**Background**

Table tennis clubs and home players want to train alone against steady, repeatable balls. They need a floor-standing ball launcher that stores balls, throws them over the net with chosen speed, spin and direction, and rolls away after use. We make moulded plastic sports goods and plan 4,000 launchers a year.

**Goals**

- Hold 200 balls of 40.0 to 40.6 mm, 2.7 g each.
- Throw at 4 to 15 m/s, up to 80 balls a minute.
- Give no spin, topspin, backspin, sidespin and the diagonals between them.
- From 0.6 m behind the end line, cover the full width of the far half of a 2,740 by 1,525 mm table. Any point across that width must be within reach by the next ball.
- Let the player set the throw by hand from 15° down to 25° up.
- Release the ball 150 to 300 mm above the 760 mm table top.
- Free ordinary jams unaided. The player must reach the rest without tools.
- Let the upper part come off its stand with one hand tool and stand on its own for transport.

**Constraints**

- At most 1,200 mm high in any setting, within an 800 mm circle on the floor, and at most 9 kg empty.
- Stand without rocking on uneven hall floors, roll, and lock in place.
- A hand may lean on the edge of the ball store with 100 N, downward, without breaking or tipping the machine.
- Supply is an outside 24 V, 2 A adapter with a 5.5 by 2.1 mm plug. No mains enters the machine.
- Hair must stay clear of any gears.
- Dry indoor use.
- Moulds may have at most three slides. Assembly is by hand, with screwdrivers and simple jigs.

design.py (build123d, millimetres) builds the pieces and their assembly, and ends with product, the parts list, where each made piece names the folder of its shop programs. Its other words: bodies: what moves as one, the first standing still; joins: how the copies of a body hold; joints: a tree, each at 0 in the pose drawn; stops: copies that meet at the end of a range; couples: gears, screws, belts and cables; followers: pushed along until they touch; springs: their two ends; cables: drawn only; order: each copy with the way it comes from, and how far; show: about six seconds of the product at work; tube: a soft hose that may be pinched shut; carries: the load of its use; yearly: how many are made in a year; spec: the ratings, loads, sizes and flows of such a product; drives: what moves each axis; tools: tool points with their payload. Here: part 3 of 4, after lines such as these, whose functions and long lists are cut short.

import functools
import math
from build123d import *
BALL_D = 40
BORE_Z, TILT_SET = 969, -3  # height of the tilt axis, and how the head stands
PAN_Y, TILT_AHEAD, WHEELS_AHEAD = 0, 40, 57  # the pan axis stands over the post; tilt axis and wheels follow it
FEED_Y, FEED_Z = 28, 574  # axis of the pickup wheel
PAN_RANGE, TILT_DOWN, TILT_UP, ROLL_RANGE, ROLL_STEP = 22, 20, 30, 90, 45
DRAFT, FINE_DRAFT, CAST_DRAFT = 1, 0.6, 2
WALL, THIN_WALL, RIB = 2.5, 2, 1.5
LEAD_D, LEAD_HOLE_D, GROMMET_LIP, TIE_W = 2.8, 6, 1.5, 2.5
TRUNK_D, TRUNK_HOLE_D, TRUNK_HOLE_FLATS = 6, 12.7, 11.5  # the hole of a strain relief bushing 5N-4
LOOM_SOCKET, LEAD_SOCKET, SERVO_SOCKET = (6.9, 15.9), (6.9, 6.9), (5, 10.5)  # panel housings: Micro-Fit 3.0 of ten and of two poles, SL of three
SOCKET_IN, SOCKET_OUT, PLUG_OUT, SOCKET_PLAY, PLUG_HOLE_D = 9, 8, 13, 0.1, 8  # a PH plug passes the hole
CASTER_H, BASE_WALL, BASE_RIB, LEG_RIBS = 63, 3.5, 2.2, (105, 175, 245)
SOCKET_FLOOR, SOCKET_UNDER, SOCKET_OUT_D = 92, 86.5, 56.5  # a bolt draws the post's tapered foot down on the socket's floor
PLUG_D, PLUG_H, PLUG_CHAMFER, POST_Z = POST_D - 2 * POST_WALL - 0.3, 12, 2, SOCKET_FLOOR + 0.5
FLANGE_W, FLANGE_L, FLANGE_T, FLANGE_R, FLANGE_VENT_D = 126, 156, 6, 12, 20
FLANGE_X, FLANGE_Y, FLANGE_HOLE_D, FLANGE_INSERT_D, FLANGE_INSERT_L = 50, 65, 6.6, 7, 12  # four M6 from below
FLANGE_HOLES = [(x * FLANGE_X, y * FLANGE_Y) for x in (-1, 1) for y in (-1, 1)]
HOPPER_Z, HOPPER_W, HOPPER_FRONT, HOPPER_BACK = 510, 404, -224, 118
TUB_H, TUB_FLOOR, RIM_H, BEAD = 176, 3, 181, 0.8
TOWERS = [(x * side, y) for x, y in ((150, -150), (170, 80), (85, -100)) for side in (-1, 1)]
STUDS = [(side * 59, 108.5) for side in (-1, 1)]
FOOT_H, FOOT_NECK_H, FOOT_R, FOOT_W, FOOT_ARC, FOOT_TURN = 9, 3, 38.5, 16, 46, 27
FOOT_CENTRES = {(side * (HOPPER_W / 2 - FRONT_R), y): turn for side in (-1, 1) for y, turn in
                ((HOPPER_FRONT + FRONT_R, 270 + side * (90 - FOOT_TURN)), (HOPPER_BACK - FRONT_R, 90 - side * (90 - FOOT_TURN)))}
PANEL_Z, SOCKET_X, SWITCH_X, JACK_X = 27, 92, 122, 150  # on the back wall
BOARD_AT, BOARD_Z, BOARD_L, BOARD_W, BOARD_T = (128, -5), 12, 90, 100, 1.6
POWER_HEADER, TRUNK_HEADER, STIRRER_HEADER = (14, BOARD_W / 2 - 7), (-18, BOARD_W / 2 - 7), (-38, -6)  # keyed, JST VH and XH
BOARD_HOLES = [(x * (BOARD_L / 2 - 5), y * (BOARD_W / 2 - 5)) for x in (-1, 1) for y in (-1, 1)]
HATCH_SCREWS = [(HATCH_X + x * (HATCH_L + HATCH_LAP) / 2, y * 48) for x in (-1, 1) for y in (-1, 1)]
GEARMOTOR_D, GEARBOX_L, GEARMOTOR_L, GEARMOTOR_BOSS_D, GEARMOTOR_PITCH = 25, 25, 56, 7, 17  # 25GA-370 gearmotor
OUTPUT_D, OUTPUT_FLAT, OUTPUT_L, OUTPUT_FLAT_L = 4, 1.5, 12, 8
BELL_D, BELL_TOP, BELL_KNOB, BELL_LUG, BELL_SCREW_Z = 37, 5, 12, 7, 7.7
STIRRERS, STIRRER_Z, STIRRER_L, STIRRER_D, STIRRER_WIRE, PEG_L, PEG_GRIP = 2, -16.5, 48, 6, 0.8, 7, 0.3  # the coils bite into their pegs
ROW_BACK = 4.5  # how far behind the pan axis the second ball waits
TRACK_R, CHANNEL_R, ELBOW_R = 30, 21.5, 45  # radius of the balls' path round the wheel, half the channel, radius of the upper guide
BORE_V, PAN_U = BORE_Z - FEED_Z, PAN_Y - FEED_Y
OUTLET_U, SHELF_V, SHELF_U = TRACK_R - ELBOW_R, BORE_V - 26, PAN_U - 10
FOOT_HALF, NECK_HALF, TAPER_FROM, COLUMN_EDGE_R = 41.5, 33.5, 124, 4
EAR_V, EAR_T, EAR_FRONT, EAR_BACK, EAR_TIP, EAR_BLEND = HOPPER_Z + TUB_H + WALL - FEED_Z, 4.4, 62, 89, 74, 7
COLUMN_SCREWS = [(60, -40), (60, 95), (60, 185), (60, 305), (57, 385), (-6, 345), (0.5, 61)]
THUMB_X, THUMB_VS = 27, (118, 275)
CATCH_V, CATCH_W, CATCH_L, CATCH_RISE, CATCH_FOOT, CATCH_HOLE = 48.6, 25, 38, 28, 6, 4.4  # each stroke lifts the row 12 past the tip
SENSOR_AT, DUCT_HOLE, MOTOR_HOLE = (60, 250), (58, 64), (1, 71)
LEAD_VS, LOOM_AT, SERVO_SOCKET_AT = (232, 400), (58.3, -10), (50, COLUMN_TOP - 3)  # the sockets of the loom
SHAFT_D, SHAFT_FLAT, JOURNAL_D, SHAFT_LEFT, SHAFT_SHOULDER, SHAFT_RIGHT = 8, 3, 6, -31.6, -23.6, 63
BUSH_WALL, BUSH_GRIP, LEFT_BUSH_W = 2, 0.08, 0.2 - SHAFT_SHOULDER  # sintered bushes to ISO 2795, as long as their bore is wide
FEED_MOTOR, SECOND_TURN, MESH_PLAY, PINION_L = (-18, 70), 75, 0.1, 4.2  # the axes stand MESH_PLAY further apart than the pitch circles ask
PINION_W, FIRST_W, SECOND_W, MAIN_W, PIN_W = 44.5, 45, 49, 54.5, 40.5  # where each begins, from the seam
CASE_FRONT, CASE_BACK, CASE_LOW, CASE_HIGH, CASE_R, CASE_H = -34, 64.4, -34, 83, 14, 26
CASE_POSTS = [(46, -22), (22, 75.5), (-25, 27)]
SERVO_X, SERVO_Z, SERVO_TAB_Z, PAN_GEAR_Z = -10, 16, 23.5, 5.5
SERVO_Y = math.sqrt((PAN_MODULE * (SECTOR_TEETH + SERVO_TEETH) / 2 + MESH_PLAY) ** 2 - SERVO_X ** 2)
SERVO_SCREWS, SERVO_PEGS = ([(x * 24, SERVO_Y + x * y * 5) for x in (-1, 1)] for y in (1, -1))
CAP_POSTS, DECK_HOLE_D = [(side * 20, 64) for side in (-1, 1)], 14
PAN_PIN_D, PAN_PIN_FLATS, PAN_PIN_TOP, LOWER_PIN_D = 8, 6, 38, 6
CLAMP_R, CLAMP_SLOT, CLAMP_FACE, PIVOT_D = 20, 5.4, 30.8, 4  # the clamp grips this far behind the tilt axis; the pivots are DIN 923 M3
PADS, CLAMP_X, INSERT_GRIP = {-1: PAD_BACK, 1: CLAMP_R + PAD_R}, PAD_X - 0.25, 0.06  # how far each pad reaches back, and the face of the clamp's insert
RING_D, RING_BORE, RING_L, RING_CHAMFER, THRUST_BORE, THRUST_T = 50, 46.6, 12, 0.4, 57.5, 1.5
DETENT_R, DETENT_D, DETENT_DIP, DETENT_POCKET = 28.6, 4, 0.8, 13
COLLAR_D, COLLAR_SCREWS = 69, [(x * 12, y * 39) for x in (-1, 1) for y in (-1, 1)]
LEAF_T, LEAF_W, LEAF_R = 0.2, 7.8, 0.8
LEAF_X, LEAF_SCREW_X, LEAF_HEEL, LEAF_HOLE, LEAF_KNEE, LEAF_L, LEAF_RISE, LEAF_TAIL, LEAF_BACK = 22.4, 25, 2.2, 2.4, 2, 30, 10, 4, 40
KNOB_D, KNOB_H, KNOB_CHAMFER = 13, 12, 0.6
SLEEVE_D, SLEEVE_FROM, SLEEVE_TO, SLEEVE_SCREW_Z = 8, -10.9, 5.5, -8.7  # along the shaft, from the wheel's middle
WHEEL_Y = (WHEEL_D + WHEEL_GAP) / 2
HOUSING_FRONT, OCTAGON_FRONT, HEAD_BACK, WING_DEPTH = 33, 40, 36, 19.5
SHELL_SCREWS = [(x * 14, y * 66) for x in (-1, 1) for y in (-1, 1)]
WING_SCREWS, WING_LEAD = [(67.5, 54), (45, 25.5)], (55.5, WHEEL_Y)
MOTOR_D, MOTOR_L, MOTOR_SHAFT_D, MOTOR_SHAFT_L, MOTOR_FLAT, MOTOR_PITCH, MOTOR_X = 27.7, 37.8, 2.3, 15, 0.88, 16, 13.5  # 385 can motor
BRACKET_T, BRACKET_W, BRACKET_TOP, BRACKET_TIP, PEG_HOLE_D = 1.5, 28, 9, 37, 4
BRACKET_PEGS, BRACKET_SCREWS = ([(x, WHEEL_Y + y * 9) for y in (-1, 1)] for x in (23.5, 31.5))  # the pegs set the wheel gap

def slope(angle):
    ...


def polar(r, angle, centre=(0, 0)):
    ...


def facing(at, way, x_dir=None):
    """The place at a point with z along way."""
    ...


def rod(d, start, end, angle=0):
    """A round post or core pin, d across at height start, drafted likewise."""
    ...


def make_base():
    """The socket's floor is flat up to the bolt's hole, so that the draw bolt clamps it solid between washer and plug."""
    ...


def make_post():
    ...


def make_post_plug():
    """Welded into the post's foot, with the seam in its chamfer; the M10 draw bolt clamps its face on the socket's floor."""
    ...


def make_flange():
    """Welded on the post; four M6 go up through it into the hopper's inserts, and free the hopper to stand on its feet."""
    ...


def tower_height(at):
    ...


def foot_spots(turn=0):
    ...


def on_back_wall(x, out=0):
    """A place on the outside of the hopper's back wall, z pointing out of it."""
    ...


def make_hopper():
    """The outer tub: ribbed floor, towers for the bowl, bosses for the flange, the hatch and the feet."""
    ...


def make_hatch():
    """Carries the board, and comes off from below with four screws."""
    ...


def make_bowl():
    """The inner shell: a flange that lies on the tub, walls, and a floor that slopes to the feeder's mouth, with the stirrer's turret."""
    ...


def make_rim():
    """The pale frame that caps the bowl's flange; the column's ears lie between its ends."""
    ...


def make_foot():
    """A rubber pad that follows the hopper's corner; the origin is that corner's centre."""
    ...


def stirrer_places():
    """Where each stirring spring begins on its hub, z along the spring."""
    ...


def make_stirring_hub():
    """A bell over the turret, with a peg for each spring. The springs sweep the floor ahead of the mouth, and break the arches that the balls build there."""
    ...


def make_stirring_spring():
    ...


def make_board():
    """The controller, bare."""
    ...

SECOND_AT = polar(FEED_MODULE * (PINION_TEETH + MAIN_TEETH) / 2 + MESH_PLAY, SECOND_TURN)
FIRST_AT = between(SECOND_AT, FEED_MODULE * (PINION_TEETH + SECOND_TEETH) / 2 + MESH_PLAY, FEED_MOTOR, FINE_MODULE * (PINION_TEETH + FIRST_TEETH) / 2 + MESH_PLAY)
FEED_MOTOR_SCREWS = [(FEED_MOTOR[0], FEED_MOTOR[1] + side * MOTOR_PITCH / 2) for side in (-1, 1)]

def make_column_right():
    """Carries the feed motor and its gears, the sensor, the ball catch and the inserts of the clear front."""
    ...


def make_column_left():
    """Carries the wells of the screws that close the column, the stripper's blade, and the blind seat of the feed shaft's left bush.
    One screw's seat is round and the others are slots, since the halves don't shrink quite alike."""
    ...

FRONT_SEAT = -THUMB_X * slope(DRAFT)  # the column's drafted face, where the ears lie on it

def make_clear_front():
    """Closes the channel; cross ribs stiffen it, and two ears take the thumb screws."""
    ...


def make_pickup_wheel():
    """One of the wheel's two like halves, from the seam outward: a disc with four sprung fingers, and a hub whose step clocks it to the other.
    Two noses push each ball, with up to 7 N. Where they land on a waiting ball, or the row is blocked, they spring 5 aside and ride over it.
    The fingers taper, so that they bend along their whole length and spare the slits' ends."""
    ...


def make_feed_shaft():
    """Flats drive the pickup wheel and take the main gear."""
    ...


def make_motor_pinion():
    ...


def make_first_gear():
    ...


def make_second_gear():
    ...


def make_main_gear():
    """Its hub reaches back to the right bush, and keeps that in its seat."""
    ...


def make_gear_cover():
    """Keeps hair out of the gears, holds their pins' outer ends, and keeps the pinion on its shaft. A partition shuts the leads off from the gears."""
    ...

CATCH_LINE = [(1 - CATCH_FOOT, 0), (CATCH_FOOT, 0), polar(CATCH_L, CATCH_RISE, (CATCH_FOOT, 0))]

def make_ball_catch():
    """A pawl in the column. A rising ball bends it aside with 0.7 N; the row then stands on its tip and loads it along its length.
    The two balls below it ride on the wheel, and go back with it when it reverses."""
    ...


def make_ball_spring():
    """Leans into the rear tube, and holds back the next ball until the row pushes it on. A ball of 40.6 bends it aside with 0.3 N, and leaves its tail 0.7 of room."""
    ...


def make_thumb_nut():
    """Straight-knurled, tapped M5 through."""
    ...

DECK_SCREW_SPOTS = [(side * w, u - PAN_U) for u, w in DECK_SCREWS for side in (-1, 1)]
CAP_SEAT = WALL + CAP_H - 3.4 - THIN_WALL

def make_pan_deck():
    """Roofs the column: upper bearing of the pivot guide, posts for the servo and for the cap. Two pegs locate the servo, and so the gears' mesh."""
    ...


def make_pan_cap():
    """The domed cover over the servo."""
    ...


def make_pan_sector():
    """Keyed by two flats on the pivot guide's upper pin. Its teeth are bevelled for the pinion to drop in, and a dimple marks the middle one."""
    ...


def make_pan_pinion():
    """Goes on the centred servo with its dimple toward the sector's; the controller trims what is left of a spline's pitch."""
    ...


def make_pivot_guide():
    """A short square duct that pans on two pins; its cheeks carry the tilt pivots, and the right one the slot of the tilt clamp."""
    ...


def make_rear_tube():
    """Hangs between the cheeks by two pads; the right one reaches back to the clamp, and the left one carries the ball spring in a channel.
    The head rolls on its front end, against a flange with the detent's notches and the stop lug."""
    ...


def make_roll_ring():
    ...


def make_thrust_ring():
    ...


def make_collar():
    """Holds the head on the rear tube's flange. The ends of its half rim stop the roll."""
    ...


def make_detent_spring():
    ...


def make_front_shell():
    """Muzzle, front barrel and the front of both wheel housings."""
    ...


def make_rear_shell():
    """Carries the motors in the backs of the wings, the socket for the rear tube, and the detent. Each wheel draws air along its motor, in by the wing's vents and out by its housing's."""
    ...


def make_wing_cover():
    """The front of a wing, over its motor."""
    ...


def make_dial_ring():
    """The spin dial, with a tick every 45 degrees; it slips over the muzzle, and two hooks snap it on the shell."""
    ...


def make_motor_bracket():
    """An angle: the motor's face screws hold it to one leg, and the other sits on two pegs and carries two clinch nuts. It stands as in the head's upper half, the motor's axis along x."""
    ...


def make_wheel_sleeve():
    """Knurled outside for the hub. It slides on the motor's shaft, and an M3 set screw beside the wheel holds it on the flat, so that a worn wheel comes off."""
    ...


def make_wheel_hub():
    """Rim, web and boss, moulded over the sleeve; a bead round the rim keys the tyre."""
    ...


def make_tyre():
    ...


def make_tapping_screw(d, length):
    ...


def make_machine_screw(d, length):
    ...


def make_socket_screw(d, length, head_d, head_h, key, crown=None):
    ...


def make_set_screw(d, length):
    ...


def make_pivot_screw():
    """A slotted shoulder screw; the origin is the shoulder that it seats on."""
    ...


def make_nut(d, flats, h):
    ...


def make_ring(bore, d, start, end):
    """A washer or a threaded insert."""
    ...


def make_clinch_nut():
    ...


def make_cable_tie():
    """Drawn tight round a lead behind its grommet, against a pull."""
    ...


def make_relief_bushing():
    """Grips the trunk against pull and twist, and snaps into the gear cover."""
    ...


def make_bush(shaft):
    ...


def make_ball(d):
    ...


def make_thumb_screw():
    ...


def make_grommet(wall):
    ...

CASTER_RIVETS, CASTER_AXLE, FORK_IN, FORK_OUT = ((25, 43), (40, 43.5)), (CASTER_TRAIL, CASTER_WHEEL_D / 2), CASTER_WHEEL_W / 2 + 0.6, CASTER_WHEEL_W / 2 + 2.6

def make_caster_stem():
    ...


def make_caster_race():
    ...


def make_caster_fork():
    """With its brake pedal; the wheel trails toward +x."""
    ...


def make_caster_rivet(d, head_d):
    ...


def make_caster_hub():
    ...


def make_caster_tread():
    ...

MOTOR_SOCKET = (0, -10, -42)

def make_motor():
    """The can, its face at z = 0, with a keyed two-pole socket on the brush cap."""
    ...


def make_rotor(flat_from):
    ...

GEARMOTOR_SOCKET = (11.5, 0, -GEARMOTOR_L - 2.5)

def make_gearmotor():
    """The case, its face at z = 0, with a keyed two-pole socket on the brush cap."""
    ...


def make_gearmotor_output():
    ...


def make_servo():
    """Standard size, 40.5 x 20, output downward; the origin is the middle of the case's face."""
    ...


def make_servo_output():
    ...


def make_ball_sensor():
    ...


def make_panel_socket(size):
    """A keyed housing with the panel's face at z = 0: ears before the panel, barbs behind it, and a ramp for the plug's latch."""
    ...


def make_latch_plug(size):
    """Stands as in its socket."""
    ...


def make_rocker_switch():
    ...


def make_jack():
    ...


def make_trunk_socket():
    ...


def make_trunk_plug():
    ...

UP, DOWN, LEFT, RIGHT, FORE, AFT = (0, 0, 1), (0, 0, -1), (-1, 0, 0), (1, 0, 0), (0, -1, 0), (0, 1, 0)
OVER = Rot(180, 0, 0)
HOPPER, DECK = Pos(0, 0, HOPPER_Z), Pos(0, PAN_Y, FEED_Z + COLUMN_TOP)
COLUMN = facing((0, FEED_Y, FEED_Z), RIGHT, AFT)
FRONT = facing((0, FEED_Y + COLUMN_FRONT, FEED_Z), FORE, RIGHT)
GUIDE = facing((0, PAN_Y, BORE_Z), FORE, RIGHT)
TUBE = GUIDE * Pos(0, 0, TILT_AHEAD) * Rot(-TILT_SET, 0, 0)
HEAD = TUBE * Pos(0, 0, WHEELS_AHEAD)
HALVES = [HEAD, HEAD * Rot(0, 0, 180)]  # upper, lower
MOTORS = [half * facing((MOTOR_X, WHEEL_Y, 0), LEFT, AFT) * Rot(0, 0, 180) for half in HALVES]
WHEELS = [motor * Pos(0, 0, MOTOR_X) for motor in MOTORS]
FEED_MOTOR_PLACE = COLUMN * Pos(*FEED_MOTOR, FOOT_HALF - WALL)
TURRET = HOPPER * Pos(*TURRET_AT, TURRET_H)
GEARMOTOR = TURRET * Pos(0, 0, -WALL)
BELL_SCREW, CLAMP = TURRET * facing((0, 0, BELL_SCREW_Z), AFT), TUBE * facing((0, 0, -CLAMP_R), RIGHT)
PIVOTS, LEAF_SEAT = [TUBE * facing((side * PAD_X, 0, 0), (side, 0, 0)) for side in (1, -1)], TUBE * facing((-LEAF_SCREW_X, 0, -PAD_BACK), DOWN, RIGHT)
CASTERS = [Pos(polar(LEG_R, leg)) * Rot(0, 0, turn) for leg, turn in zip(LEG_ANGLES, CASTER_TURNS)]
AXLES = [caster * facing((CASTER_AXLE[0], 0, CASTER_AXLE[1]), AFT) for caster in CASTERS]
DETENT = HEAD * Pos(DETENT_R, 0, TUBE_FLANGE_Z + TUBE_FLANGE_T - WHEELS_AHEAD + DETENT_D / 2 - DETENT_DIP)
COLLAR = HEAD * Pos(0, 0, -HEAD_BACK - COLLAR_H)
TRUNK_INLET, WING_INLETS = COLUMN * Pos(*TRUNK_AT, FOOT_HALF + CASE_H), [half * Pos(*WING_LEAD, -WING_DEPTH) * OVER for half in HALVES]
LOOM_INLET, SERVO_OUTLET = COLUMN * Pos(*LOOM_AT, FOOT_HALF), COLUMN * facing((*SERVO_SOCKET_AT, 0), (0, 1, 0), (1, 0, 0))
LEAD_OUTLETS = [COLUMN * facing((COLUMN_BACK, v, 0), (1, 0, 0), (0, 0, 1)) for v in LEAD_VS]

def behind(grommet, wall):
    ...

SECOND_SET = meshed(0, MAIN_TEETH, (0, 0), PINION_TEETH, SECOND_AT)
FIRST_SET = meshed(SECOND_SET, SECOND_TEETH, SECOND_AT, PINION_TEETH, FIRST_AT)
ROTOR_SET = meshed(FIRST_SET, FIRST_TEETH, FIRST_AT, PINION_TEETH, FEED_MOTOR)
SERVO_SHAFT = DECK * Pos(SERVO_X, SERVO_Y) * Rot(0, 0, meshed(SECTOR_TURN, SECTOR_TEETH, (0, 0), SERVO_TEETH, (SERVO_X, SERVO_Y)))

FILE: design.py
def ball_row():
    """The centres of the balls, each touching the next, from the catch up to the pivot guide."""
    def on_path(s):
        straight, bend = OUTLET_U - PAN_U, ELBOW_R * math.pi / 2
        if s < straight:
            return PAN_U + s, BORE_V
        if s < straight + bend:
            return polar(ELBOW_R, 90 - math.degrees((s - straight) / ELBOW_R), (OUTLET_U, BORE_V - ELBOW_R))
        return TRACK_R, BORE_V - ELBOW_R - (s - straight - bend)
    row, s = [on_path(ROW_BACK)], ROW_BACK
    while row[-1][1] > CATCH_V + CATCH_LINE[-1][0] + BALL_D:
        while math.dist(on_path(s), row[-1]) < BALL_D:
            s += 0.01
        row.append(on_path(s))
    return row[::-1]


FRONT_BALL = TUBE * Pos(0, 0, LEAF_KNEE + LEAF_X / slope(LEAF_RISE) - (BALL_D / 2 + LEAF_T - 0.25) / math.sin(math.radians(LEAF_RISE)))


if __name__ == "__main__":
    stem, race, fork, caster_hub, tread = make_caster_stem(), make_caster_race(), make_caster_fork(), make_caster_hub(), make_caster_tread()
    axle, rivet = make_caster_rivet(6, 10), make_caster_rivet(3, 7)
    short_screw, screw, long_screw, big_screw = make_tapping_screw(2.9, 9.5), make_tapping_screw(2.9, 13), make_tapping_screw(2.9, 16), make_tapping_screw(4.2, 13)
    foot, thumb_nut, stirrer, ball, motor, rotor = make_foot(), make_thumb_nut(), make_stirring_spring(), make_ball(BALL_D), make_motor(), make_rotor(3)
    pickup_wheel, small_insert = make_pickup_wheel(), make_ring(3, 4, -4, 0)
    wing_cover, bracket, sleeve, wheel_hub, tyre = make_wing_cover(), make_motor_bracket(), make_wheel_sleeve(), make_wheel_hub(), make_tyre()
    assembly = Compound(children=[
        Location() * make_base(),  # Base-1
        *[at * stem for at in CASTERS],  # Caster stem
        *[at * race for at in CASTERS],  # Caster race
        *[at * fork for at in CASTERS],  # Caster fork
        *[at * facing((x, 0, z), AFT) * rivet for at in CASTERS for x, z in CASTER_RIVETS],  # Caster rivet
        *[at * axle for at in AXLES],  # Caster axle
        *[at * caster_hub for at in AXLES],  # Caster hub
        *[at * tread for at in AXLES],  # Caster tread
        Pos(0, 0, POST_Z) * make_post(),  # Post-1
        Pos(0, 0, SOCKET_FLOOR + PLUG_H) * OVER * make_post_plug(),  # Post plug-1
        Pos(0, 0, HOPPER_Z - FLANGE_T) * make_flange(),  # Flange-1
        Pos(0, 0, SOCKET_UNDER - 2) * make_ring(10.5, 20, 0, 2),  # Draw washer-1
        Pos(0, 0, SOCKET_UNDER - 2) * OVER * make_socket_screw(10, 20, 16, 10, 8),  # Draw bolt-1
        HOPPER * make_hopper(),  # Hopper-1
        *[HOPPER * Pos(at) * OVER * make_ring(6, FLANGE_INSERT_D, -FLANGE_INSERT_L, 0) for at in FLANGE_HOLES],  # Flange insert
        *[HOPPER * Pos(*at, -FLANGE_T) * OVER * make_ring(6.4, 12, 0, 1.6) for at in FLANGE_HOLES],  # Flange washer
        *[HOPPER * Pos(*at, -FLANGE_T - 1.6) * OVER * make_socket_screw(6, 16, 10.5, 3.3, 4, 5.5) for at in FLANGE_HOLES],  # Flange screw
        *[HOPPER * Pos(at) * Rot(0, 0, turn) * foot for at, turn in FOOT_CENTRES.items()],  # Foot
        *[HOPPER * Pos(*at, -FOOT_H / 2) * OVER * big_screw for at in foot_spots()],  # Foot screw
        HOPPER * make_hatch(),  # Hatch-1
        *[HOPPER * Pos(*at, -WALL) * OVER * short_screw for at in HATCH_SCREWS],  # Hatch screw
        HOPPER * Pos(*BOARD_AT, BOARD_Z) * make_board(),  # Board-1
        *[HOPPER * Pos(*BOARD_AT, BOARD_Z + BOARD_T) * Pos(at) * short_screw for at in BOARD_HOLES],  # Board screw
        HOPPER * on_back_wall(SWITCH_X) * make_rocker_switch(),  # Main switch-1
        HOPPER * on_back_wall(JACK_X) * make_jack(),  # Supply socket-1
        HOPPER * on_back_wall(JACK_X, -WALL - 4) * make_nut(8, 13, 4),  # Supply nut-1
        HOPPER * on_back_wall(SOCKET_X) * make_trunk_socket(),  # Trunk socket-1
        HOPPER * on_back_wall(SOCKET_X, -WALL - 3) * make_nut(16, 19, 3),  # Trunk nut-1
        HOPPER * on_back_wall(SOCKET_X) * make_trunk_plug(),  # Trunk plug-1
        HOPPER * make_bowl(),  # Bowl-1
        *[HOPPER * Pos(*at, tower_height(at) - WALL) * OVER * big_screw for at in TOWERS],  # Bowl screw
        *[HOPPER * Pos(*at, TUB_H + WALL) * make_ring(5, 6, -8, 0) for at in STUDS],  # Stud insert
        *[HOPPER * Pos(*at, TUB_H + WALL - 8) * OVER * make_socket_screw(5, 25, 8.5, 5, 4) for at in STUDS],  # Stud
        HOPPER * Pos(0, 0, TUB_H + WALL) * make_rim(),  # Rim-1
        GEARMOTOR * make_gearmotor(),  # Stirring motor-1
        GEARMOTOR * make_gearmotor_output(),  # Stirring shaft-1
        *[TURRET * Pos(side * GEARMOTOR_PITCH / 2, 0) * make_machine_screw(3, 6) for side in (-1, 1)],  # Stirring motor screw
        TURRET * make_stirring_hub(),  # Stirring hub-1
        BELL_SCREW * Pos(0, 0, BELL_LUG) * small_insert,  # Hub insert-1
        BELL_SCREW * Pos(0, 0, OUTPUT_FLAT + 5) * make_set_screw(3, 5),  # Hub screw-1
        *[TURRET * at * stirrer for at in stirrer_places()],  # Stirring spring
        COLUMN * make_column_right(),  # Column right-1
        COLUMN * make_column_left(),  # Column left-1
        *[COLUMN * Pos(*at, -1.5 - WALL) * OVER * screw for at in COLUMN_SCREWS],  # Column screw
        *[Pos(x, y, FEED_Z + EAR_V + EAR_T - (abs(x) - 4) * slope(FINE_DRAFT)) * thumb_nut for x, y in STUDS],  # Thumb nut
        FRONT * make_clear_front(),  # Clear front-1
        *[FRONT * Pos(THUMB_X, v, FRONT_SEAT - 0.04) * small_insert for v in THUMB_VS],  # Front insert
        *[FRONT * Pos(THUMB_X, v, FRONT_SEAT + 0.05 + WALL) * make_thumb_screw() for v in THUMB_VS],  # Thumb screw

        COLUMN * Pos(0, 0, FOOT_HALF - SHAFT_D) * make_bush(SHAFT_D),  # Right bush-1
        COLUMN * Pos(0, 0, -LEFT_BUSH_W - JOURNAL_D) * make_bush(JOURNAL_D),  # Left bush-1
        COLUMN * make_feed_shaft(),  # Feed shaft-1
        *[COLUMN * Rot(0, turn, 0) * pickup_wheel for turn in (0, 180)],  # Pickup wheel
        COLUMN * Pos(0, 0, MAIN_W) * make_main_gear(),  # Main gear-1
        COLUMN * Pos(*SECOND_AT, SECOND_W) * Rot(0, 0, SECOND_SET) * make_second_gear(),  # Second gear-1
        COLUMN * Pos(*FIRST_AT, FIRST_W) * Rot(0, 0, FIRST_SET) * make_first_gear(),  # First gear-1
        *[COLUMN * Pos(*at, PIN_W) * rod(3, 0, 24) for at in (FIRST_AT, SECOND_AT)],  # Gear pin
        COLUMN * Pos(*FEED_MOTOR, PINION_W) * Rot(0, 0, ROTOR_SET) * make_motor_pinion(),  # Motor pinion-1
        FEED_MOTOR_PLACE * Rot(0, 0, 90) * motor,  # Feed motor-1
        FEED_MOTOR_PLACE * Rot(0, 0, ROTOR_SET) * make_rotor(PINION_W - FOOT_HALF + WALL),  # Feed rotor-1
        *[COLUMN * Pos(*at, FOOT_HALF) * make_machine_screw(2.5, 5) for at in FEED_MOTOR_SCREWS],  # Feed motor screw
        LOOM_INLET * make_panel_socket(LOOM_SOCKET),  # Loom socket-1
        LOOM_INLET * make_latch_plug(LOOM_SOCKET),  # Loom plug-1
        COLUMN * Pos(0, 0, FOOT_HALF) * make_gear_cover(),  # Gear cover-1
        *[COLUMN * Pos(*at, FOOT_HALF + CASE_H) * short_screw for at in CASE_POSTS],  # Cover screw
        TRUNK_INLET * make_relief_bushing(),  # Trunk bushing-1
        *[at * make_panel_socket(LEAD_SOCKET) for at in LEAD_OUTLETS],  # Lead socket
        *[at * make_latch_plug(LEAD_SOCKET) for at in LEAD_OUTLETS],  # Lead plug
        SERVO_OUTLET * make_panel_socket(SERVO_SOCKET),  # Servo socket-1
        COLUMN * Pos(SENSOR_AT) * make_ball_sensor(),  # Ball sensor-1
        COLUMN * Pos(*SENSOR_AT, -2.8) * OVER * screw,  # Sensor screw-1
        COLUMN * facing((TRACK_R, CATCH_V, CATCH_W), DOWN, AFT) * make_ball_catch(),  # Ball catch-1
        COLUMN * Pos(TRACK_R, CATCH_V, CATCH_W - LEAF_T) * OVER * big_screw,  # Catch screw-1
        *[at * ball for at in [*(COLUMN * Pos(centre) for centre in ball_row()), FRONT_BALL]],  # Ball
        DECK * make_pan_deck(),  # Pan deck-1
        *[DECK * Pos(*at, WALL) * short_screw for at in DECK_SCREW_SPOTS],  # Deck screw
        DECK * Pos(0, SERVO_Y, SERVO_Z) * make_servo(),  # Servo-1
        SERVO_SHAFT * Pos(0, 0, SERVO_Z) * make_servo_output(),  # Servo output-1
        *[DECK * Pos(*at, SERVO_TAB_Z + 2.5) * short_screw for at in SERVO_SCREWS],  # Servo screw
        SERVO_SHAFT * Pos(0, 0, PAN_GEAR_Z) * make_pan_pinion(),  # Pan pinion-1
        SERVO_SHAFT * Pos(0, 0, PAN_GEAR_Z + 3.5) * OVER * make_machine_screw(3, 6),  # Pinion screw-1
        DECK * Pos(0, 0, PAN_GEAR_Z) * make_pan_sector(),  # Pan sector-1
        Pos(0, PAN_Y, BORE_Z + PAN_PIN_TOP + THIN_WALL) * screw,  # Sector screw-1
        DECK * Pos(0, 0, WALL) * make_pan_cap(),  # Pan cap-1
        *[DECK * Pos(*at, CAP_SEAT + THIN_WALL) * short_screw for at in CAP_POSTS],  # Cap screw
        GUIDE * make_pivot_guide(),  # Pivot guide-1
        TUBE * make_rear_tube(),  # Rear tube-1
        *[at * small_insert for at in PIVOTS],  # Pivot insert
        *[at * make_pivot_screw() for at in PIVOTS],  # Pivot screw
        CLAMP * Pos(0, 0, CLAMP_X) * make_ring(5, 6, -5, 0),  # Clamp insert-1
        CLAMP * Pos(0, 0, CLAMP_X + 15) * make_set_screw(5, 20),  # Clamp bolt-1
        CLAMP * Pos(0, 0, CLAMP_FACE) * make_ring(5.3, 10, 0, 1),  # Friction washer-1
        CLAMP * Pos(0, 0, CLAMP_FACE + 1) * make_ring(5.3, 10, 0, 0.5),  # Wave washer-1
        CLAMP * Pos(0, 0, CLAMP_FACE + 1.5) * thumb_nut,  # Thumb nut-3
        LEAF_SEAT * make_ball_spring(),  # Ball spring-1
        LEAF_SEAT * Pos(0, 0, LEAF_T) * make_tapping_screw(2.2, 6.5),  # Spring screw-1
        HEAD * make_rear_shell(),  # Rear shell-1
        HEAD * make_front_shell(),  # Front shell-1
        *[HEAD * Pos(*at, -WALL) * OVER * screw for at in SHELL_SCREWS],  # Shell screw
        *[half * wing_cover for half in HALVES],  # Wing cover
        *[half * Pos(*at, -WALL) * OVER * screw for half in HALVES for at in WING_SCREWS],  # Wing screw
        HEAD * Pos(0, 0, OCTAGON_FRONT) * make_dial_ring(),  # Dial ring-1
        HEAD * Pos(0, 0, RING_L - HEAD_BACK) * OVER * make_roll_ring(),  # Roll ring-1
        COLLAR * Pos(0, 0, WALL) * make_thrust_ring(),  # Thrust ring-1
        COLLAR * make_collar(),  # Collar-1
        *[COLLAR * Pos(at) * OVER * long_screw for at in COLLAR_SCREWS],  # Collar screw
        DETENT * make_ball(DETENT_D),  # Detent ball-1
        DETENT * Pos(0, 0, DETENT_D / 2) * make_detent_spring(),  # Detent spring-1
        *[half * Pos(0, WHEEL_Y) * bracket for half in HALVES],  # Motor bracket
        *[half * Pos(*at, THIN_WALL + BRACKET_T - WING_DEPTH) * make_clinch_nut() for half in HALVES for at in BRACKET_SCREWS],  # Bracket nut
        *[half * Pos(*at, -WING_DEPTH - 0.5) * make_ring(3.2, 7, 0, 0.5) for half in HALVES for at in BRACKET_SCREWS],  # Bracket washer
        *[half * Pos(*at, -WING_DEPTH - 0.5) * OVER * make_machine_screw(3, 6) for half in HALVES for at in BRACKET_SCREWS],  # Bracket screw
        *[at * motor for at in MOTORS],  # Wheel motor
        *[at * rotor for at in MOTORS],  # Wheel rotor
        *[at * Pos(side * MOTOR_PITCH / 2, 0, BRACKET_T) * make_machine_screw(2.5, 4) for at in MOTORS for side in (-1, 1)],  # Wheel motor screw
        *[at * sleeve for at in WHEELS],  # Wheel sleeve
        *[at * facing((0, MOTOR_FLAT + 3, SLEEVE_SCREW_Z), AFT) * make_set_screw(3, 3) for at in WHEELS],  # Wheel screw
        *[at * wheel_hub for at in WHEELS],  # Wheel hub
        *[at * tyre for at in WHEELS],  # Tyre
        *[at * make_grommet(THIN_WALL) for at in WING_INLETS],  # Wing grommet
        *[behind(at, THIN_WALL) * make_cable_tie() for at in WING_INLETS],  # Wing tie
    ])


# ---------------------------------------------------------------- the product

def copies(name, *numbers):
    """Copies by number; one number n stands for 1 to n."""
    return [f"{name}-{k}" for k in (range(1, numbers[0] + 1) if len(numbers) == 1 else numbers)]


def spot(place, *at):
    return [round(v, 2) for v in (place * Pos(*at)).position] if at else spot(place, 0, 0, 0)


def way_of(place, way):
    return [round(b - a, 5) for a, b in zip(place.position, (place * Pos(way)).position)]


def made(material, finish, **more):
    return {"material": material, "finish": finish, **more}


def put(names, way=None, travel=30, **more):
    return {"put": [names] if isinstance(names, str) else names, **({"from": way, "travel": travel} if way else {}), **more}


def hinge(name, on, moves, at, axis, **more):
    return {"name": name, "type": "hinge", "on": on, "moves": moves, "at": at, "axis": axis, **more}


def through(body, place, *points):
    """Points of a cable in a piece's coordinates, each with its direction."""
    return [[body, spot(place, *p[:3]), way_of(place, tuple(Vector(p[3]).normalized()))] for p in points]


def cable(d, *runs, finish="black rubber"):
    return {"d": d, "finish": finish, "through": [point for run in runs for point in run]}


def down_the_duct(v, w, pole):
    """From height v down the duct behind the channel, w from the seam, to a pole of the loom's socket."""
    u, (end_u, end_v) = TRACK_R + CHANNEL_R + 3.6, LOOM_AT
    return through("frame", COLUMN, (u, v, w, FORE), (u, 80, w, FORE), (end_u, end_v + pole + 16, w, FORE), (end_u, end_v + pole, FOOT_HALF - SOCKET_IN, UP))


BLACK, NYLON, STEEL = "black plastic", "#e8e4d8 plastic", "zinc steel"
CASTER = "swivel caster 38 mm, polyurethane wheel, with brake, M10 x 15 stem"
WHEEL_MOTOR = "brushed DC motor 385, 24 V 12 W, 9000 rpm, 15 mN m rated, 60 mN m stalled, flat on the shaft, 2-pole socket"
FEED_MOTOR_NAME = "brushed DC motor 385, 24 V 4 W, 5000 rpm, 4 mN m rated, 15 mN m stalled, flat on the shaft, 2-pole socket"
STIRRING_MOTOR = "geared DC motor 25GA-370, 24 V 3 W, 35 rpm, 0.25 N m rated, 1.2 N m stalled, 4 mm D shaft, 2-pole socket"
SERVO, TRUNK = "standard servo 5 V 3 W, 0.4 N m, 60 degrees in 0.2 s", "GX16 10-pole panel socket with nut"
MOTOR_THREADS = [{"male": False, "d": 2.5, "pitch": 0.45, "from": [x, 0, 0], "to": [x, 0, -4]} for x in (-MOTOR_PITCH / 2, MOTOR_PITCH / 2)]
thread = lambda male, d, pitch, z0, z1, x=0, y=0: {"male": male, "d": d, "pitch": pitch, "from": [x, y, z0], "to": [x, y, z1]}
BALLS = len(ball_row()) + 1

MADE = {
    "Base": made("aluminium A380", "#1c1c20 paint"),
    "Post": made("mild steel S235", "#dcd9d2 paint"),
    "Post plug": made("mild steel S235", "#dcd9d2 paint"),
    "Flange": made("mild steel S235", "#dcd9d2 paint"),
    "Hopper": made("ABS", BLACK),
    "Bowl": made("ABS", BLACK),
    "Rim": made("ABS", "#d6c6a8 plastic"),
    "Foot": made("rubber", "black rubber"),
    "Hatch": made("ABS", BLACK),
    "Board": made("FR4", "#1f6b3a plastic"),
    "Column right": made("ABS", BLACK),
    "Column left": made("ABS", BLACK),
    "Clear front": made("PC", "clear"),
    "Thumb nut": made("brass C360", "nickel", threads=[thread(False, 5, 0.8, 0, KNOB_H)]),
    "Feed shaft": made("stainless steel 303", "stainless steel"),
    "Pickup wheel": made("acetal (POM)", NYLON, flexible=True),
    "Stirring hub": made("PA6-GF30", BLACK),
    "Stirring spring": made("stainless steel 304", "stainless steel", flexible=True),
    "Main gear": made("PA6", NYLON),
    "Second gear": made("acetal (POM)", NYLON),
    "First gear": made("PA6", NYLON),
    "Motor pinion": made("acetal (POM)", NYLON),
    "Gear cover": made("ABS", BLACK),
    "Ball catch": made("stainless spring steel 301", "stainless steel", flexible=True),
    "Ball spring": made("stainless spring steel 301", "stainless steel", flexible=True),
    "Pan deck": made("ABS", BLACK),
    "Pan cap": made("ABS", BLACK),
    "Pan pinion": made("acetal (POM)", NYLON),
    "Pan sector": made("PA6", NYLON),
    "Pivot guide": made("PA6-GF30", BLACK),
    "Rear tube": made("PA6-GF30", BLACK),
    "Roll ring": made("PTFE", "white plastic"),
    "Thrust ring": made("acetal (POM)", BLACK),
    "Collar": made("PA6-GF30", BLACK),
    "Detent spring": made("spring steel", "steel"),
    "Rear shell": made("ABS", BLACK),
    "Front shell": made("ABS", BLACK),
    "Wing cover": made("ABS", BLACK),
    "Dial ring": made("ABS", BLACK),
    "Motor bracket": made("galvanised steel DX51D", STEEL),
    "Wheel sleeve": made("brass C360", "brass", threads=[{"male": False, "d": 3, "pitch": 0.5, "from": [0, SLEEVE_D / 2, SLEEVE_SCREW_Z], "to": [0, -SLEEVE_D / 2, SLEEVE_SCREW_Z]}]),
    "Wheel hub": made("PA6-GF30", BLACK),
    "Tyre": made("silicone", "#c8402c rubber"),
}
# The screws of motors, brackets, flange, pivots and pan pinion, the set screws, the studs, the caster stems and the draw bolt have a nylon locking patch; their names leave it out
STANDARD = {
    "TAPPING 2.9x9.5": ("Hatch screw", "Board screw", "Cover screw", "Deck screw", "Servo screw", "Cap screw"),
    "TAPPING 2.9x13": ("Column screw", "Sensor screw", "Sector screw", "Shell screw", "Wing screw"),
    "TAPPING 2.2x6.5": ("Spring screw",), "TAPPING 2.9x16": ("Collar screw",), "TAPPING 4.2x13": ("Foot screw", "Bowl screw", "Catch screw"),
    "ISO7045 M2.5x4": ("Wheel motor screw",), "ISO7045 M2.5x5": ("Feed motor screw",), "ISO7045 M3x6": ("Pinion screw", "Bracket screw", "Stirring motor screw"),
    "CLINCH M3": ("Bracket nut",), "ISO7089 M3": ("Bracket washer",),
    "ISO4762 M10x20": ("Draw bolt",), "ISO7089 M10": ("Draw washer",), "ISO7380 M6x16": ("Flange screw",), "ISO7089 M6": ("Flange washer",), "INSERT M6x12": ("Flange insert",),
    "INSERT M5x8": ("Stud insert",), "INSERT M3x4": ("Front insert", "Pivot insert", "Hub insert"), "ISO2338 3x24": ("Gear pin",),
    "ISO4026 M5x20": ("Clamp bolt",), "INSERT M5x5": ("Clamp insert",), "NYLON M5": ("Friction washer",), "DIN137 M5": ("Wave washer",), "BALL 4": ("Detent ball",),
    "ISO4026 M3x3": ("Wheel screw",), "ISO4026 M3x5": ("Hub screw",),
    "SWITCH rocker": ("Main switch",), "JACK 5.5x2.1": ("Supply socket",), "ISO4035 M8x1": ("Supply nut",),
}
UNITS = {
    "Caster stem": {"bought": CASTER, "material": "steel", "finish": "blackened steel", "grams": 40, "threads": [thread(True, 10, 1.5, CASTER_H, CASTER_H + 15)]},
    "Caster race": {"bought": CASTER, "material": "steel", "finish": "brass", "grams": 15},
    "Caster fork": {"bought": CASTER, "material": "steel", "finish": "black paint", "grams": 85},
    "Caster rivet": {"bought": CASTER, "material": "steel", "finish": "chrome", "grams": 2},
    "Caster axle": {"bought": CASTER, "material": "steel", "finish": "chrome", "grams": 7},
    "Caster hub": {"bought": CASTER, "material": "PA6", "finish": "white plastic", "grams": 14},
    "Caster tread": {"bought": CASTER, "material": "polyurethane", "finish": "#4a0c14 plastic", "grams": 12},
    "Wheel motor": {"bought": WHEEL_MOTOR, "material": "steel", "finish": STEEL, "grams": 50, "threads": MOTOR_THREADS},
    "Wheel rotor": {"bought": WHEEL_MOTOR, "material": "steel", "finish": "steel", "grams": 28},
    "Feed motor": {"bought": FEED_MOTOR_NAME, "material": "steel", "finish": STEEL, "grams": 50, "threads": MOTOR_THREADS},
    "Feed rotor": {"bought": FEED_MOTOR_NAME, "material": "steel", "finish": "steel", "grams": 28},
    "Stirring motor": {"bought": STIRRING_MOTOR, "material": "steel", "finish": STEEL, "grams": 90, "threads": [thread(False, 3, 0.5, 0, -5, side * GEARMOTOR_PITCH / 2) for side in (-1, 1)]},
    "Stirring shaft": {"bought": STIRRING_MOTOR, "material": "steel", "finish": "steel", "grams": 3},
    "Servo": {"bought": SERVO, "material": "PA6", "finish": BLACK, "grams": 38},
    "Servo output": {"bought": SERVO, "material": "brass", "finish": "brass", "grams": 3, "threads": [thread(False, 3, 0.5, -5, 1)]},
    "Right bush": {"bought": "sintered bronze bush 8 x 12 x 8", "material": "sintered bronze", "finish": "bronze", "grams": 3.4},
    "Left bush": {"bought": "sintered bronze bush 6 x 10 x 6", "material": "sintered bronze", "finish": "bronze", "grams": 2},
    "Ball sensor": {"bought": "reflective infrared sensor 5 V, keyed 3-pole socket", "material": "PC", "finish": BLACK, "grams": 2},
    **{name: {"bought": bought, "material": "PA6", "finish": BLACK, "grams": grams} for name, bought, grams in (
        ("Loom socket", "Micro-Fit 3.0 keyed panel socket, 10-pole, 5 A", 2), ("Loom plug", "Micro-Fit 3.0 keyed plug with latch, 10-pole, 5 A", 1.5),
        ("Lead socket", "Micro-Fit 3.0 keyed panel socket, 2-pole, 5 A", 0.8), ("Lead plug", "Micro-Fit 3.0 keyed plug with latch, 2-pole, 5 A", 0.5),
        ("Servo socket", "SL keyed panel socket for a servo plug, 3-pole, 3 A", 0.8))},
    "Stud": {"bought": "ISO4762 M5x25", "finish": STEEL},
    "Pivot screw": {"bought": "DIN 923 shoulder screw M3, shoulder 4 x 4", "material": "steel", "finish": "blackened steel", "grams": 1.1, "threads": [thread(True, 3, 0.5, 0, -4.5)]},
    "Trunk socket": {"bought": TRUNK, "material": "brass", "finish": "nickel", "grams": 9, "threads": [thread(True, 16, 1, 0, -8), thread(True, 16, 1, 2, 8)]},
    "Trunk nut": {"bought": "M16 x 1 panel nut", "material": "brass", "finish": "nickel", "grams": 3, "threads": [thread(False, 16, 1, 0, 3)]},
    "Trunk plug": {"bought": "GX16 10-pole keyed cable plug with coupling ring", "material": "brass", "finish": "nickel", "grams": 16, "threads": [thread(False, 16, 1, 3, 8)]},
    "Thumb screw": {"bought": "DIN 464 knurled thumb screw M3 x 6", "material": "steel", "finish": "nickel", "grams": 3.5, "threads": [thread(True, 3, 0.5, 0, -6)]},
    "Trunk bushing": {"bought": "strain relief bushing 5N-4, snap-in, for 6 mm cord", "material": "PA6", "finish": BLACK, "grams": 1},
    "Wing grommet": {"bought": "rubber grommet 6 x 3, for 2 mm", "material": "rubber", "finish": "black rubber", "grams": 0.2},
    "Wing tie": {"bought": "cable tie 100 x 2.5, trimmed", "material": "PA6", "finish": BLACK, "grams": 0.1},
    "Ball": {"bought": "table tennis ball 40 mm", "material": "ABS", "finish": "white plastic", "grams": 2.7, "prop": True},
}


def wheel_unit(k, inward):
    """Motor, bracket and wheel; inward is the way its shaft points."""
    outward = tuple(-v for v in inward)
    return [{"group": f"wheel {k}", "steps": [put(f"Wheel sleeve-{k}"), put(f"Wheel hub-{k}", inward), put(f"Tyre-{k}", inward)]},
            {"group": f"wheel unit {k}", "steps": [put(f"Motor bracket-{k}"), put(copies("Bracket nut", 2 * k - 1, 2 * k), AHEAD, 10),
                                                  put([f"Wheel motor-{k}", f"Wheel rotor-{k}"], outward),
                                                  put(copies("Wheel motor screw", 2 * k - 1, 2 * k), inward), put(f"@wheel {k}", inward), put(f"Wheel screw-{k}", way_of(WHEELS[k - 1], AFT), 10)]}]


def caster_parts(k):
    return [f"Caster {name}-{k}" for name in ("stem", "race", "fork", "axle", "hub", "tread")] + copies("Caster rivet", 2 * k - 1, 2 * k)


OUT_OF_PANEL = way_of(on_back_wall(0), UP)
INTO_PANEL = way_of(on_back_wall(0), DOWN)
AHEAD, BEHIND = way_of(HEAD, UP), way_of(HEAD, DOWN)  # along the bore
TILTS = [-TILT_DOWN - TILT_SET, TILT_UP - TILT_SET]
# The loom goes in with its sockets: it is drawn through the right half's wall and laid in the open duct, and motor and sensor are plugged in before the left half goes on.
# Trunk, servo and head are plugged into it from outside. A head lead's terminals go through the wing's grommet before their housing and the tie go on.
ORDER = [
    *wheel_unit(1, LEFT), *wheel_unit(2, RIGHT),
    {"group": "tube", "steps": [put("Rear tube-1"), put("Pivot insert-1", RIGHT, 10), put("Pivot insert-2", LEFT, 10), put("Clamp insert-1", RIGHT, 10),
                                put("Ball spring-1", BEHIND, 55), put("Spring screw-1", BEHIND)]},
    {"group": "head", "steps": [
        put("Rear shell-1"), put(copies("Wing grommet", 2), BEHIND), put(copies("Wing tie", 2), in_place="tied"), put("@wheel unit 1", AHEAD, 60), put("@wheel unit 2", AHEAD, 60),
        put(copies("Bracket washer", 4), BEHIND), put(copies("Bracket screw", 4), BEHIND),
        put("Front shell-1", AHEAD, 50), put(copies("Shell screw", 4), BEHIND, 50), put(copies("Wing cover", 2), AHEAD, 45), put(copies("Wing screw", 4), BEHIND, 40), put("Dial ring-1", AHEAD, 70),
        put("Roll ring-1", BEHIND), put("Detent spring-1", BEHIND), put("Detent ball-1", BEHIND), put("@tube", BEHIND), put("Thrust ring-1", BEHIND, 55), put("Collar-1", BEHIND, 55),
        put(copies("Collar screw", 4), BEHIND, 35), put(f"Ball-{BALLS}", BEHIND, 70), put("Pivot guide-1", AFT, 50), put("Pivot screw-1", RIGHT), put("Pivot screw-2", LEFT),
        put("Clamp bolt-1", RIGHT), put("Friction washer-1", RIGHT), put("Wave washer-1", RIGHT), put("Thumb nut-3", RIGHT), put(f"Ball-{BALLS - 1}", AFT, 40)]},
    {"group": "pickup", "steps": [put("Pickup wheel-1"), put("Pickup wheel-2", LEFT)]},
    {"group": "stirrer", "steps": [put("Stirring hub-1"), put("Hub insert-1", AFT, 20),
                                   *[put(f"Stirring spring-{k}", way_of(at, UP)) for k, at in enumerate(stirrer_places(), 1)]]},
    {"group": "servo", "steps": [put(["Servo-1", "Servo output-1"]), put("Pan pinion-1", DOWN), put("Pinion screw-1", DOWN)]},
    {"group": "left half", "steps": [put("Column left-1"), put("Left bush-1", RIGHT)]},
    {"group": "cover", "steps": [put("Gear cover-1"), put("Trunk bushing-1", RIGHT)]},
    {"group": "column", "steps": [
        put("Column right-1"), put("Right bush-1", RIGHT), put(copies("Front insert", 2), FORE), put(["Feed motor-1", "Feed rotor-1"], LEFT, 70), put(copies("Feed motor screw", 2), RIGHT),
        put("Ball catch-1", LEFT, 40), put("Catch screw-1", LEFT, 45), put("Ball sensor-1", LEFT), put("Sensor screw-1", LEFT),
        put("Loom socket-1", RIGHT), put([*copies("Lead socket", 2), "Servo socket-1"], LEFT),
        *[put(f"Ball-{k}", LEFT, 40) for k in range(1, BALLS - 1)], put("@left half", LEFT, 60), put(copies("Column screw", len(COLUMN_SCREWS)), LEFT, 55),
        put("@pickup", FORE, 110), put("Feed shaft-1", RIGHT, 100), put(copies("Gear pin", 2), RIGHT), put("Motor pinion-1", RIGHT), put("First gear-1", RIGHT), put("Second gear-1", RIGHT), put("Main gear-1", RIGHT),
        put("Loom plug-1", RIGHT), put("@cover", RIGHT), put(copies("Cover screw", 3), RIGHT),
        put("Clear front-1", FORE), put(copies("Thumb screw", 2), FORE),
        put("@head", path=[[0, 0, 4], [0, -80, 0]]), put("Pan deck-1", UP), put(copies("Deck screw", 4), UP), put("Pan sector-1", UP), put("Sector screw-1", UP),
        put("@servo", UP, 60), put(copies("Servo screw", 2), UP, 40), put("Pan cap-1", UP, 70), put(copies("Cap screw", 2), UP), put(copies("Lead plug", 2), AFT)]},
    {"group": "bowl", "steps": [put("Bowl-1"), put(copies("Stud insert", 2), UP), put(copies("Stud", 2), DOWN), put("Rim-1", UP),
                                put(["Stirring motor-1", "Stirring shaft-1"], DOWN, 70), put(copies("Stirring motor screw", 2), UP), put("@stirrer", UP, 40), put("Hub screw-1", AFT, 20)]},
    {"group": "tub", "steps": [put("Hopper-1"), put(copies("Flange insert", 4), DOWN)]},
    {"group": "hatch", "steps": [put("Hatch-1"), put("Board-1", UP), put(copies("Board screw", 4), UP)]},
    {"group": "post", "steps": [put("Post-1"), put("Post plug-1", DOWN), put("Flange-1", UP)]},
    put("Base-1"), *[put(caster_parts(k), DOWN) for k in (1, 2, 3)], put("@post", UP, 50), put("Draw washer-1", DOWN), put("Draw bolt-1", DOWN, 40),
    put("@tub", UP), put(copies("Flange washer", 4), DOWN), put(copies("Flange screw", 4), DOWN), put(copies("Foot", 4), DOWN), put(copies("Foot screw", 4), DOWN),
    put(["Main switch-1", "Supply socket-1", "Trunk socket-1"], OUT_OF_PANEL), put(["Supply nut-1", "Trunk nut-1"], INTO_PANEL, 15),
    put("@bowl", UP, 180), put(copies("Bowl screw", len(TOWERS)), DOWN, 70), put("@hatch", DOWN, 40), put(copies("Hatch screw", 4), DOWN),
    put("@column", UP, 200), put(copies("Thumb nut", 2), UP), put("Trunk plug-1", OUT_OF_PANEL),
]

# Supply: 24 V, 2 A from an outside adapter, through the supply socket, the main switch (which cuts all drives) and fuse F1 to the board.
# The adapter and the remote control are bought loose. The trunk has ten cores of 0.2 mm2, and plugs into the column's loom under the gear cover; each head lead has two.
# Rails: 24 V (F1, 2 A) for the four motors; 5 V, limited to 3 A (U2), for servo, sensor and controller; 3.3 V (U3) for the remote's receiver.
# Each motor has a bridge that limits its current, and a shunt that the controller reads: after a second at the limit it stops a wheel, or reverses feed and stirrer.
# With all four at their limits and the servo stalled, the adapter gives 2 x 0.35 + 2 x 0.23 + 0.74 = 1.90 A.
# Upper and lower wheel motor: U5 and U6, 0.35 A (9 mN m) at most; cores 1 to 4 of trunk and loom, then the right and the left head lead.
# Feed motor: U4, 0.23 A (0.85 N m at the wheel) at most; cores 5 and 6. Stirring motor: U7, which runs with U4, 0.23 A (0.4 N m) at most; its own lead under the bowl.
# Servo and ball sensor: 5 V and ground on cores 7 and 8, their signals on 9 and 10; the servo's own lead plugs into the loom under the pan cap.
POWER_PLUG, TRUNK_PLUG, STIRRER_PLUG = ((BOARD_AT[0] + x, BOARD_AT[1] + y) for x, y in (POWER_HEADER, TRUNK_HEADER, STIRRER_HEADER))
BOARD_TOP, PANEL_Y = BOARD_Z + BOARD_T, HOPPER_BACK - 1.6
WING_OUT = [(*WING_LEAD, MOTOR_SOCKET[1], DOWN), (*WING_LEAD, -WING_DEPTH - 3, DOWN)]
CABLES = [
    cable(1.6, through("frame", HOPPER, (JACK_X - 1.5, PANEL_Y - 13, PANEL_Z, FORE), (137, 86, PANEL_Z, LEFT), (SWITCH_X + 2.5, PANEL_Y - 17, PANEL_Z, AFT)), finish="red rubber"),
    cable(1.6, through("frame", HOPPER, (SWITCH_X - 2.5, PANEL_Y - 17, PANEL_Z, FORE), (117, 78, 38, FORE), (POWER_PLUG[0] - 6, 54, 36, (0.8, -1, -0.3)), (POWER_PLUG[0] - 2, POWER_PLUG[1], BOARD_TOP, DOWN)), finish="red rubber"),
    cable(1.6, through("frame", HOPPER, (JACK_X + 1.5, PANEL_Y - 13, PANEL_Z, FORE), (155, 78, 42, FORE), (POWER_PLUG[0] + 7, 52, 38, (-0.4, -1, -0.4)), (POWER_PLUG[0] + 2, POWER_PLUG[1], BOARD_TOP, DOWN))),
    cable(TRUNK_D, through("frame", HOPPER, (SOCKET_X, PANEL_Y - 13, PANEL_Z, FORE), (72, 62, 34, FORE), (90, 42, 36, (1, -0.2, 0)), (*TRUNK_PLUG, BOARD_TOP, DOWN)), finish="grey rubber"),
    cable(LEAD_D, through("frame", GEARMOTOR, (*GEARMOTOR_SOCKET, RIGHT)),
          through("frame", HOPPER, (33, -91, 21, (1, 0.1, 0.9)), (51, -87, 29.5, (1, 0.35, 0.1)), (80, -65, 31, (0.5, 1, 0)), (89, -30, 30, (0.1, 1, -0.1)), (*STIRRER_PLUG, BOARD_TOP, DOWN))),
    # the trunk: plug, over the rim, to its bushing; behind that its loose cores, with the slack to plug them in while the cover is off
    cable(TRUNK_D, through("frame", HOPPER, (SOCKET_X, PANEL_Y + 36, PANEL_Z - 0.4, AFT), (94, 176, 52, UP), (94, 139, 160, (0, -0.3, 1)), (90, 109, 186.5, (-0.2, -1, 0)), (74, 62, 157, (-0.15, -0.5, -1)),
                     (93, 62, 116, (0.1, 0.3, -1))), through("frame", TRUNK_INLET, (0, 0, 4, DOWN), (0, 0, -7, DOWN))),
    cable(3.6, through("frame", TRUNK_INLET, (0, 0, -7, DOWN)),
          through("frame", COLUMN, (41, 42, 47.5, (-0.7, 1, -0.1)), (38, 51, 46, (0, 1, -0.15)), (49, 62, 45, RIGHT), (60, 51, 45, FORE), (LOOM_AT[0], LOOM_AT[1] + 9, FOOT_HALF + PLUG_OUT + 9, FORE)),
          through("frame", LOOM_INLET, (0, 0, PLUG_OUT, DOWN)), finish="grey rubber"),
    # the loom: to the feed motor, the servo, the sensor and the two head leads
    *[cable(1.4, through("frame", COLUMN, (FEED_MOTOR[0] - MOTOR_SOCKET[1], FEED_MOTOR[1] + lane, FOOT_HALF - WALL + MOTOR_SOCKET[2], RIGHT),
                         *[(MOTOR_HOLE[0], MOTOR_HOLE[1] + lane, w, UP) for w in (7, 42)], (14, 67 + lane, 51, (1, -0.1, 0)), (45, 65 + lane, 51, RIGHT),
                         (DUCT_HOLE[0] + lane, DUCT_HOLE[1], 41, DOWN), (62 + lane, 45, 29, FORE), (62 + lane, 8, 26, FORE), (LOOM_AT[0] + lane, LOOM_AT[1] + 6.5, FOOT_HALF - SOCKET_IN, UP)), finish=finish)
      for lane, finish in ((0.8, "red rubber"), (-0.8, "black rubber"))],
    cable(LEAD_D, through("frame", SERVO_OUTLET, (0, 0, -SOCKET_IN, DOWN)), through("frame", COLUMN, (51, 385, 12, (0.1, -1, 0.4))), down_the_duct(325, 18, 0.5)),
    cable(2.2, through("frame", COLUMN, (55.2, SENSOR_AT[1] - 4, 2, FORE)), down_the_duct(215, 12, -2.5)),
    cable(2.2, through("frame", LEAD_OUTLETS[0], (0, 0, -SOCKET_IN, DOWN)), down_the_duct(LEAD_VS[0] - 12, 7, -6)),
    cable(2.2, through("frame", LEAD_OUTLETS[1], (0, 0, -SOCKET_IN, DOWN)), through("frame", COLUMN, (53, 394, 14, (0, -0.6, 1)), (52.5, 376, 23, FORE)), down_the_duct(325, 23, 3.5)),
    # the servo's own lead
    cable(LEAD_D, through("frame", DECK, (8, SERVO_Y + 10, 47, AFT), (6, 72, 40, (-0.3, 1, -1))), through("frame", SERVO_OUTLET, (0, 0, SOCKET_OUT, DOWN))),
    # the right head lead, to the upper motor
    cable(LEAD_D, through("head", HALVES[0], *WING_OUT, (49, 24, -44, (0, -1, -0.5))),
          through("frame", Location(), (99, -12, 937, (0.45, 1, -0.7)), (111, 52, 904, (-0.25, 1, -0.45)), (59, 142, 873, (-0.8, 1, -0.6)), (38, 172, 827, (-0.55, 0, -1)),
                  (6, 136, 806, (-0.4, -1, -0.1))),
          through("frame", LEAD_OUTLETS[0], (0, 0, PLUG_OUT, DOWN))),
    # the left head lead, to the lower motor, with a loop for the roll
    cable(LEAD_D, through("head", HALVES[1], *WING_OUT, (58, 62, -37, (0, 1, -0.2)), (38, 83, -44, (-1, 0, -0.1)), (21, 62, -50, (0, -1, 0))),
          through("frame", Location(), (-64, -30, 936, (-0.1, 1, 0.5)), (-56, 30, 960, (0.25, 1, 0.33)), (-40, 95, 976, (0.3, 1, 0.15)), (-16, 138, 977, (1, 0.1, -0.1))),
          through("frame", LEAD_OUTLETS[1], (0, 0, PLUG_OUT, DOWN))),
]

product = {
    "name": "Table tennis robot",
    "yearly": 4000,
    "pieces": {**{name: {"folder": name.lower().replace(" ", "_"), **piece} for name, piece in MADE.items()},
               **{name: {"bought": size} for size, names in STANDARD.items() for name in names}, **UNITS},
    "bodies": {
        "frame": ["Base-1"],
        **{f"fork {k}": [f"Caster fork-{k}", f"Caster axle-{k}", *copies("Caster rivet", 2 * k - 1, 2 * k)] for k in (1, 2, 3)},
        **{f"caster wheel {k}": [f"Caster hub-{k}", f"Caster tread-{k}"] for k in (1, 2, 3)},
        "pickup": ["Feed shaft-1", *copies("Pickup wheel", 2), "Main gear-1"],
        "stirrer": ["Stirring shaft-1", "Stirring hub-1", "Hub insert-1", "Hub screw-1", *copies("Stirring spring", STIRRERS)],
        "second gear": ["Second gear-1"], "first gear": ["First gear-1"], "feed rotor": ["Feed rotor-1", "Motor pinion-1"],
        "servo output": ["Servo output-1", "Pan pinion-1", "Pinion screw-1"],
        "guide": ["Pivot guide-1", "Pan sector-1", "Sector screw-1"],
        "tube": ["Rear tube-1", *copies("Pivot insert", 2), *copies("Pivot screw", 2), "Clamp insert-1", "Clamp bolt-1", "Friction washer-1", "Wave washer-1", "Thumb nut-3", "Ball spring-1", "Spring screw-1",
                 f"Ball-{BALLS}"],
        "head": ["Rear shell-1", "Front shell-1", "Dial ring-1", "Roll ring-1", "Thrust ring-1", "Collar-1", "Detent spring-1",
                 *[copy for name in ("Wing cover", "Motor bracket", "Wheel motor", "Wing grommet", "Wing tie") for copy in copies(name, 2)],
                 *[copy for name in ("Shell screw", "Wing screw", "Collar screw", "Bracket nut", "Bracket washer", "Bracket screw", "Wheel motor screw") for copy in copies(name, 4)]],
        "detent": ["Detent ball-1"],
        **{f"{name} wheel": [f"{piece}-{k}" for piece in ("Wheel rotor", "Wheel sleeve", "Wheel screw", "Wheel hub", "Tyre")] for k, name in ((1, "upper"), (2, "lower"))},
    },

    "joins": [
        ["Post plug-1", "Post-1", "weld"], ["Flange-1", "Post-1", "weld"],  # MIG fillets
        ["Rim-1", "Bowl-1", "glue"], ["Main switch-1", "Hopper-1", "snap"], ["Dial ring-1", "Front shell-1", "snap"], ["Trunk bushing-1", "Gear cover-1", "snap"],
        *[[insert, "Bowl-1", "press"] for insert in copies("Stud insert", 2)],  # knurled, and melted in with a hot tip
        *[[insert, piece, "press"] for piece, inserts in (("Column right-1", copies("Front insert", 2)), ("Hopper-1", copies("Flange insert", 4)), ("Stirring hub-1", ["Hub insert-1"]),
                                                          ("Rear tube-1", [*copies("Pivot insert", 2), "Clamp insert-1"])) for insert in inserts],  # melted in likewise
        *[[pin, "Column right-1", "press"] for pin in copies("Gear pin", 2)],
        *[[spring, "Stirring hub-1", "press"] for spring in copies("Stirring spring", STIRRERS)],  # the coils are screwed onto their pegs
        ["Motor pinion-1", "Feed rotor-1", "press"], ["Right bush-1", "Column right-1", "press"], ["Left bush-1", "Column left-1", "press"],
        *[[f"{a}-{k}", f"{b}-{k}", how] for k in (1, 2) for a, b, how in
          (("Wheel hub", "Wheel sleeve", "overmould"), ("Tyre", "Wheel hub", "overmould"))],
        *[[f"Bracket nut-{k}", f"Motor bracket-{(k + 1) // 2}", "press"] for k in (1, 2, 3, 4)],  # self-clinching
        *[[grommet, "Rear shell-1", "snap"] for grommet in copies("Wing grommet", 2)],  # a grommet is squeezed through its hole, and its lips hold it
        ["Loom socket-1", "Column right-1", "snap"], ["Loom plug-1", "Loom socket-1", "snap"], *[[f"Lead plug-{k}", f"Lead socket-{k}", "snap"] for k in (1, 2)],
    ],
    "joints": [
        hinge("feed", "frame", "pickup", spot(COLUMN), RIGHT),
        hinge("second gear", "frame", "second gear", spot(COLUMN, *SECOND_AT, SECOND_W), RIGHT),
        hinge("first gear", "frame", "first gear", spot(COLUMN, *FIRST_AT, FIRST_W), RIGHT),
        hinge("feed rotor", "frame", "feed rotor", spot(FEED_MOTOR_PLACE), RIGHT),
        hinge("stirrer", "frame", "stirrer", spot(TURRET), UP),
        hinge("pan", "frame", "guide", spot(GUIDE), UP, range=[-PAN_RANGE, PAN_RANGE]),
        hinge("servo", "frame", "servo output", spot(SERVO_SHAFT, 0, 0, SERVO_Z), UP),
        hinge("tilt", "guide", "tube", spot(TUBE), LEFT, range=TILTS, holds_by=["Friction washer-1", "Pivot guide-1"]),
        hinge("roll", "tube", "head", spot(HEAD, 0, 0, -HEAD_BACK), AHEAD, range=[-ROLL_RANGE, ROLL_RANGE], holds_by=["Detent ball-1", "Rear tube-1"]),
        {"name": "detent", "type": "slide", "on": "head", "moves": "detent", "at": spot(DETENT), "axis": AHEAD, "range": [0, DETENT_DIP]},
        hinge("upper wheel", "head", "upper wheel", spot(WHEELS[0]), LEFT),
        hinge("lower wheel", "head", "lower wheel", spot(WHEELS[1]), RIGHT),
        *[hinge(f"swivel {k}", "frame", f"fork {k}", spot(at, 0, 0, 51), UP) for k, at in enumerate(CASTERS, 1)],
        *[hinge(f"caster wheel {k}", f"fork {k}", f"caster wheel {k}", spot(at), way_of(at, UP)) for k, at in enumerate(AXLES, 1)],
    ],
    "stops": [*[{"joint": "tilt", "at": at, "between": ["Rear tube-1", "Pivot guide-1"]} for at in TILTS],
              *[{"joint": "roll", "at": at, "between": ["Collar-1", "Rear tube-1"]} for at in (-ROLL_RANGE, ROLL_RANGE)]],
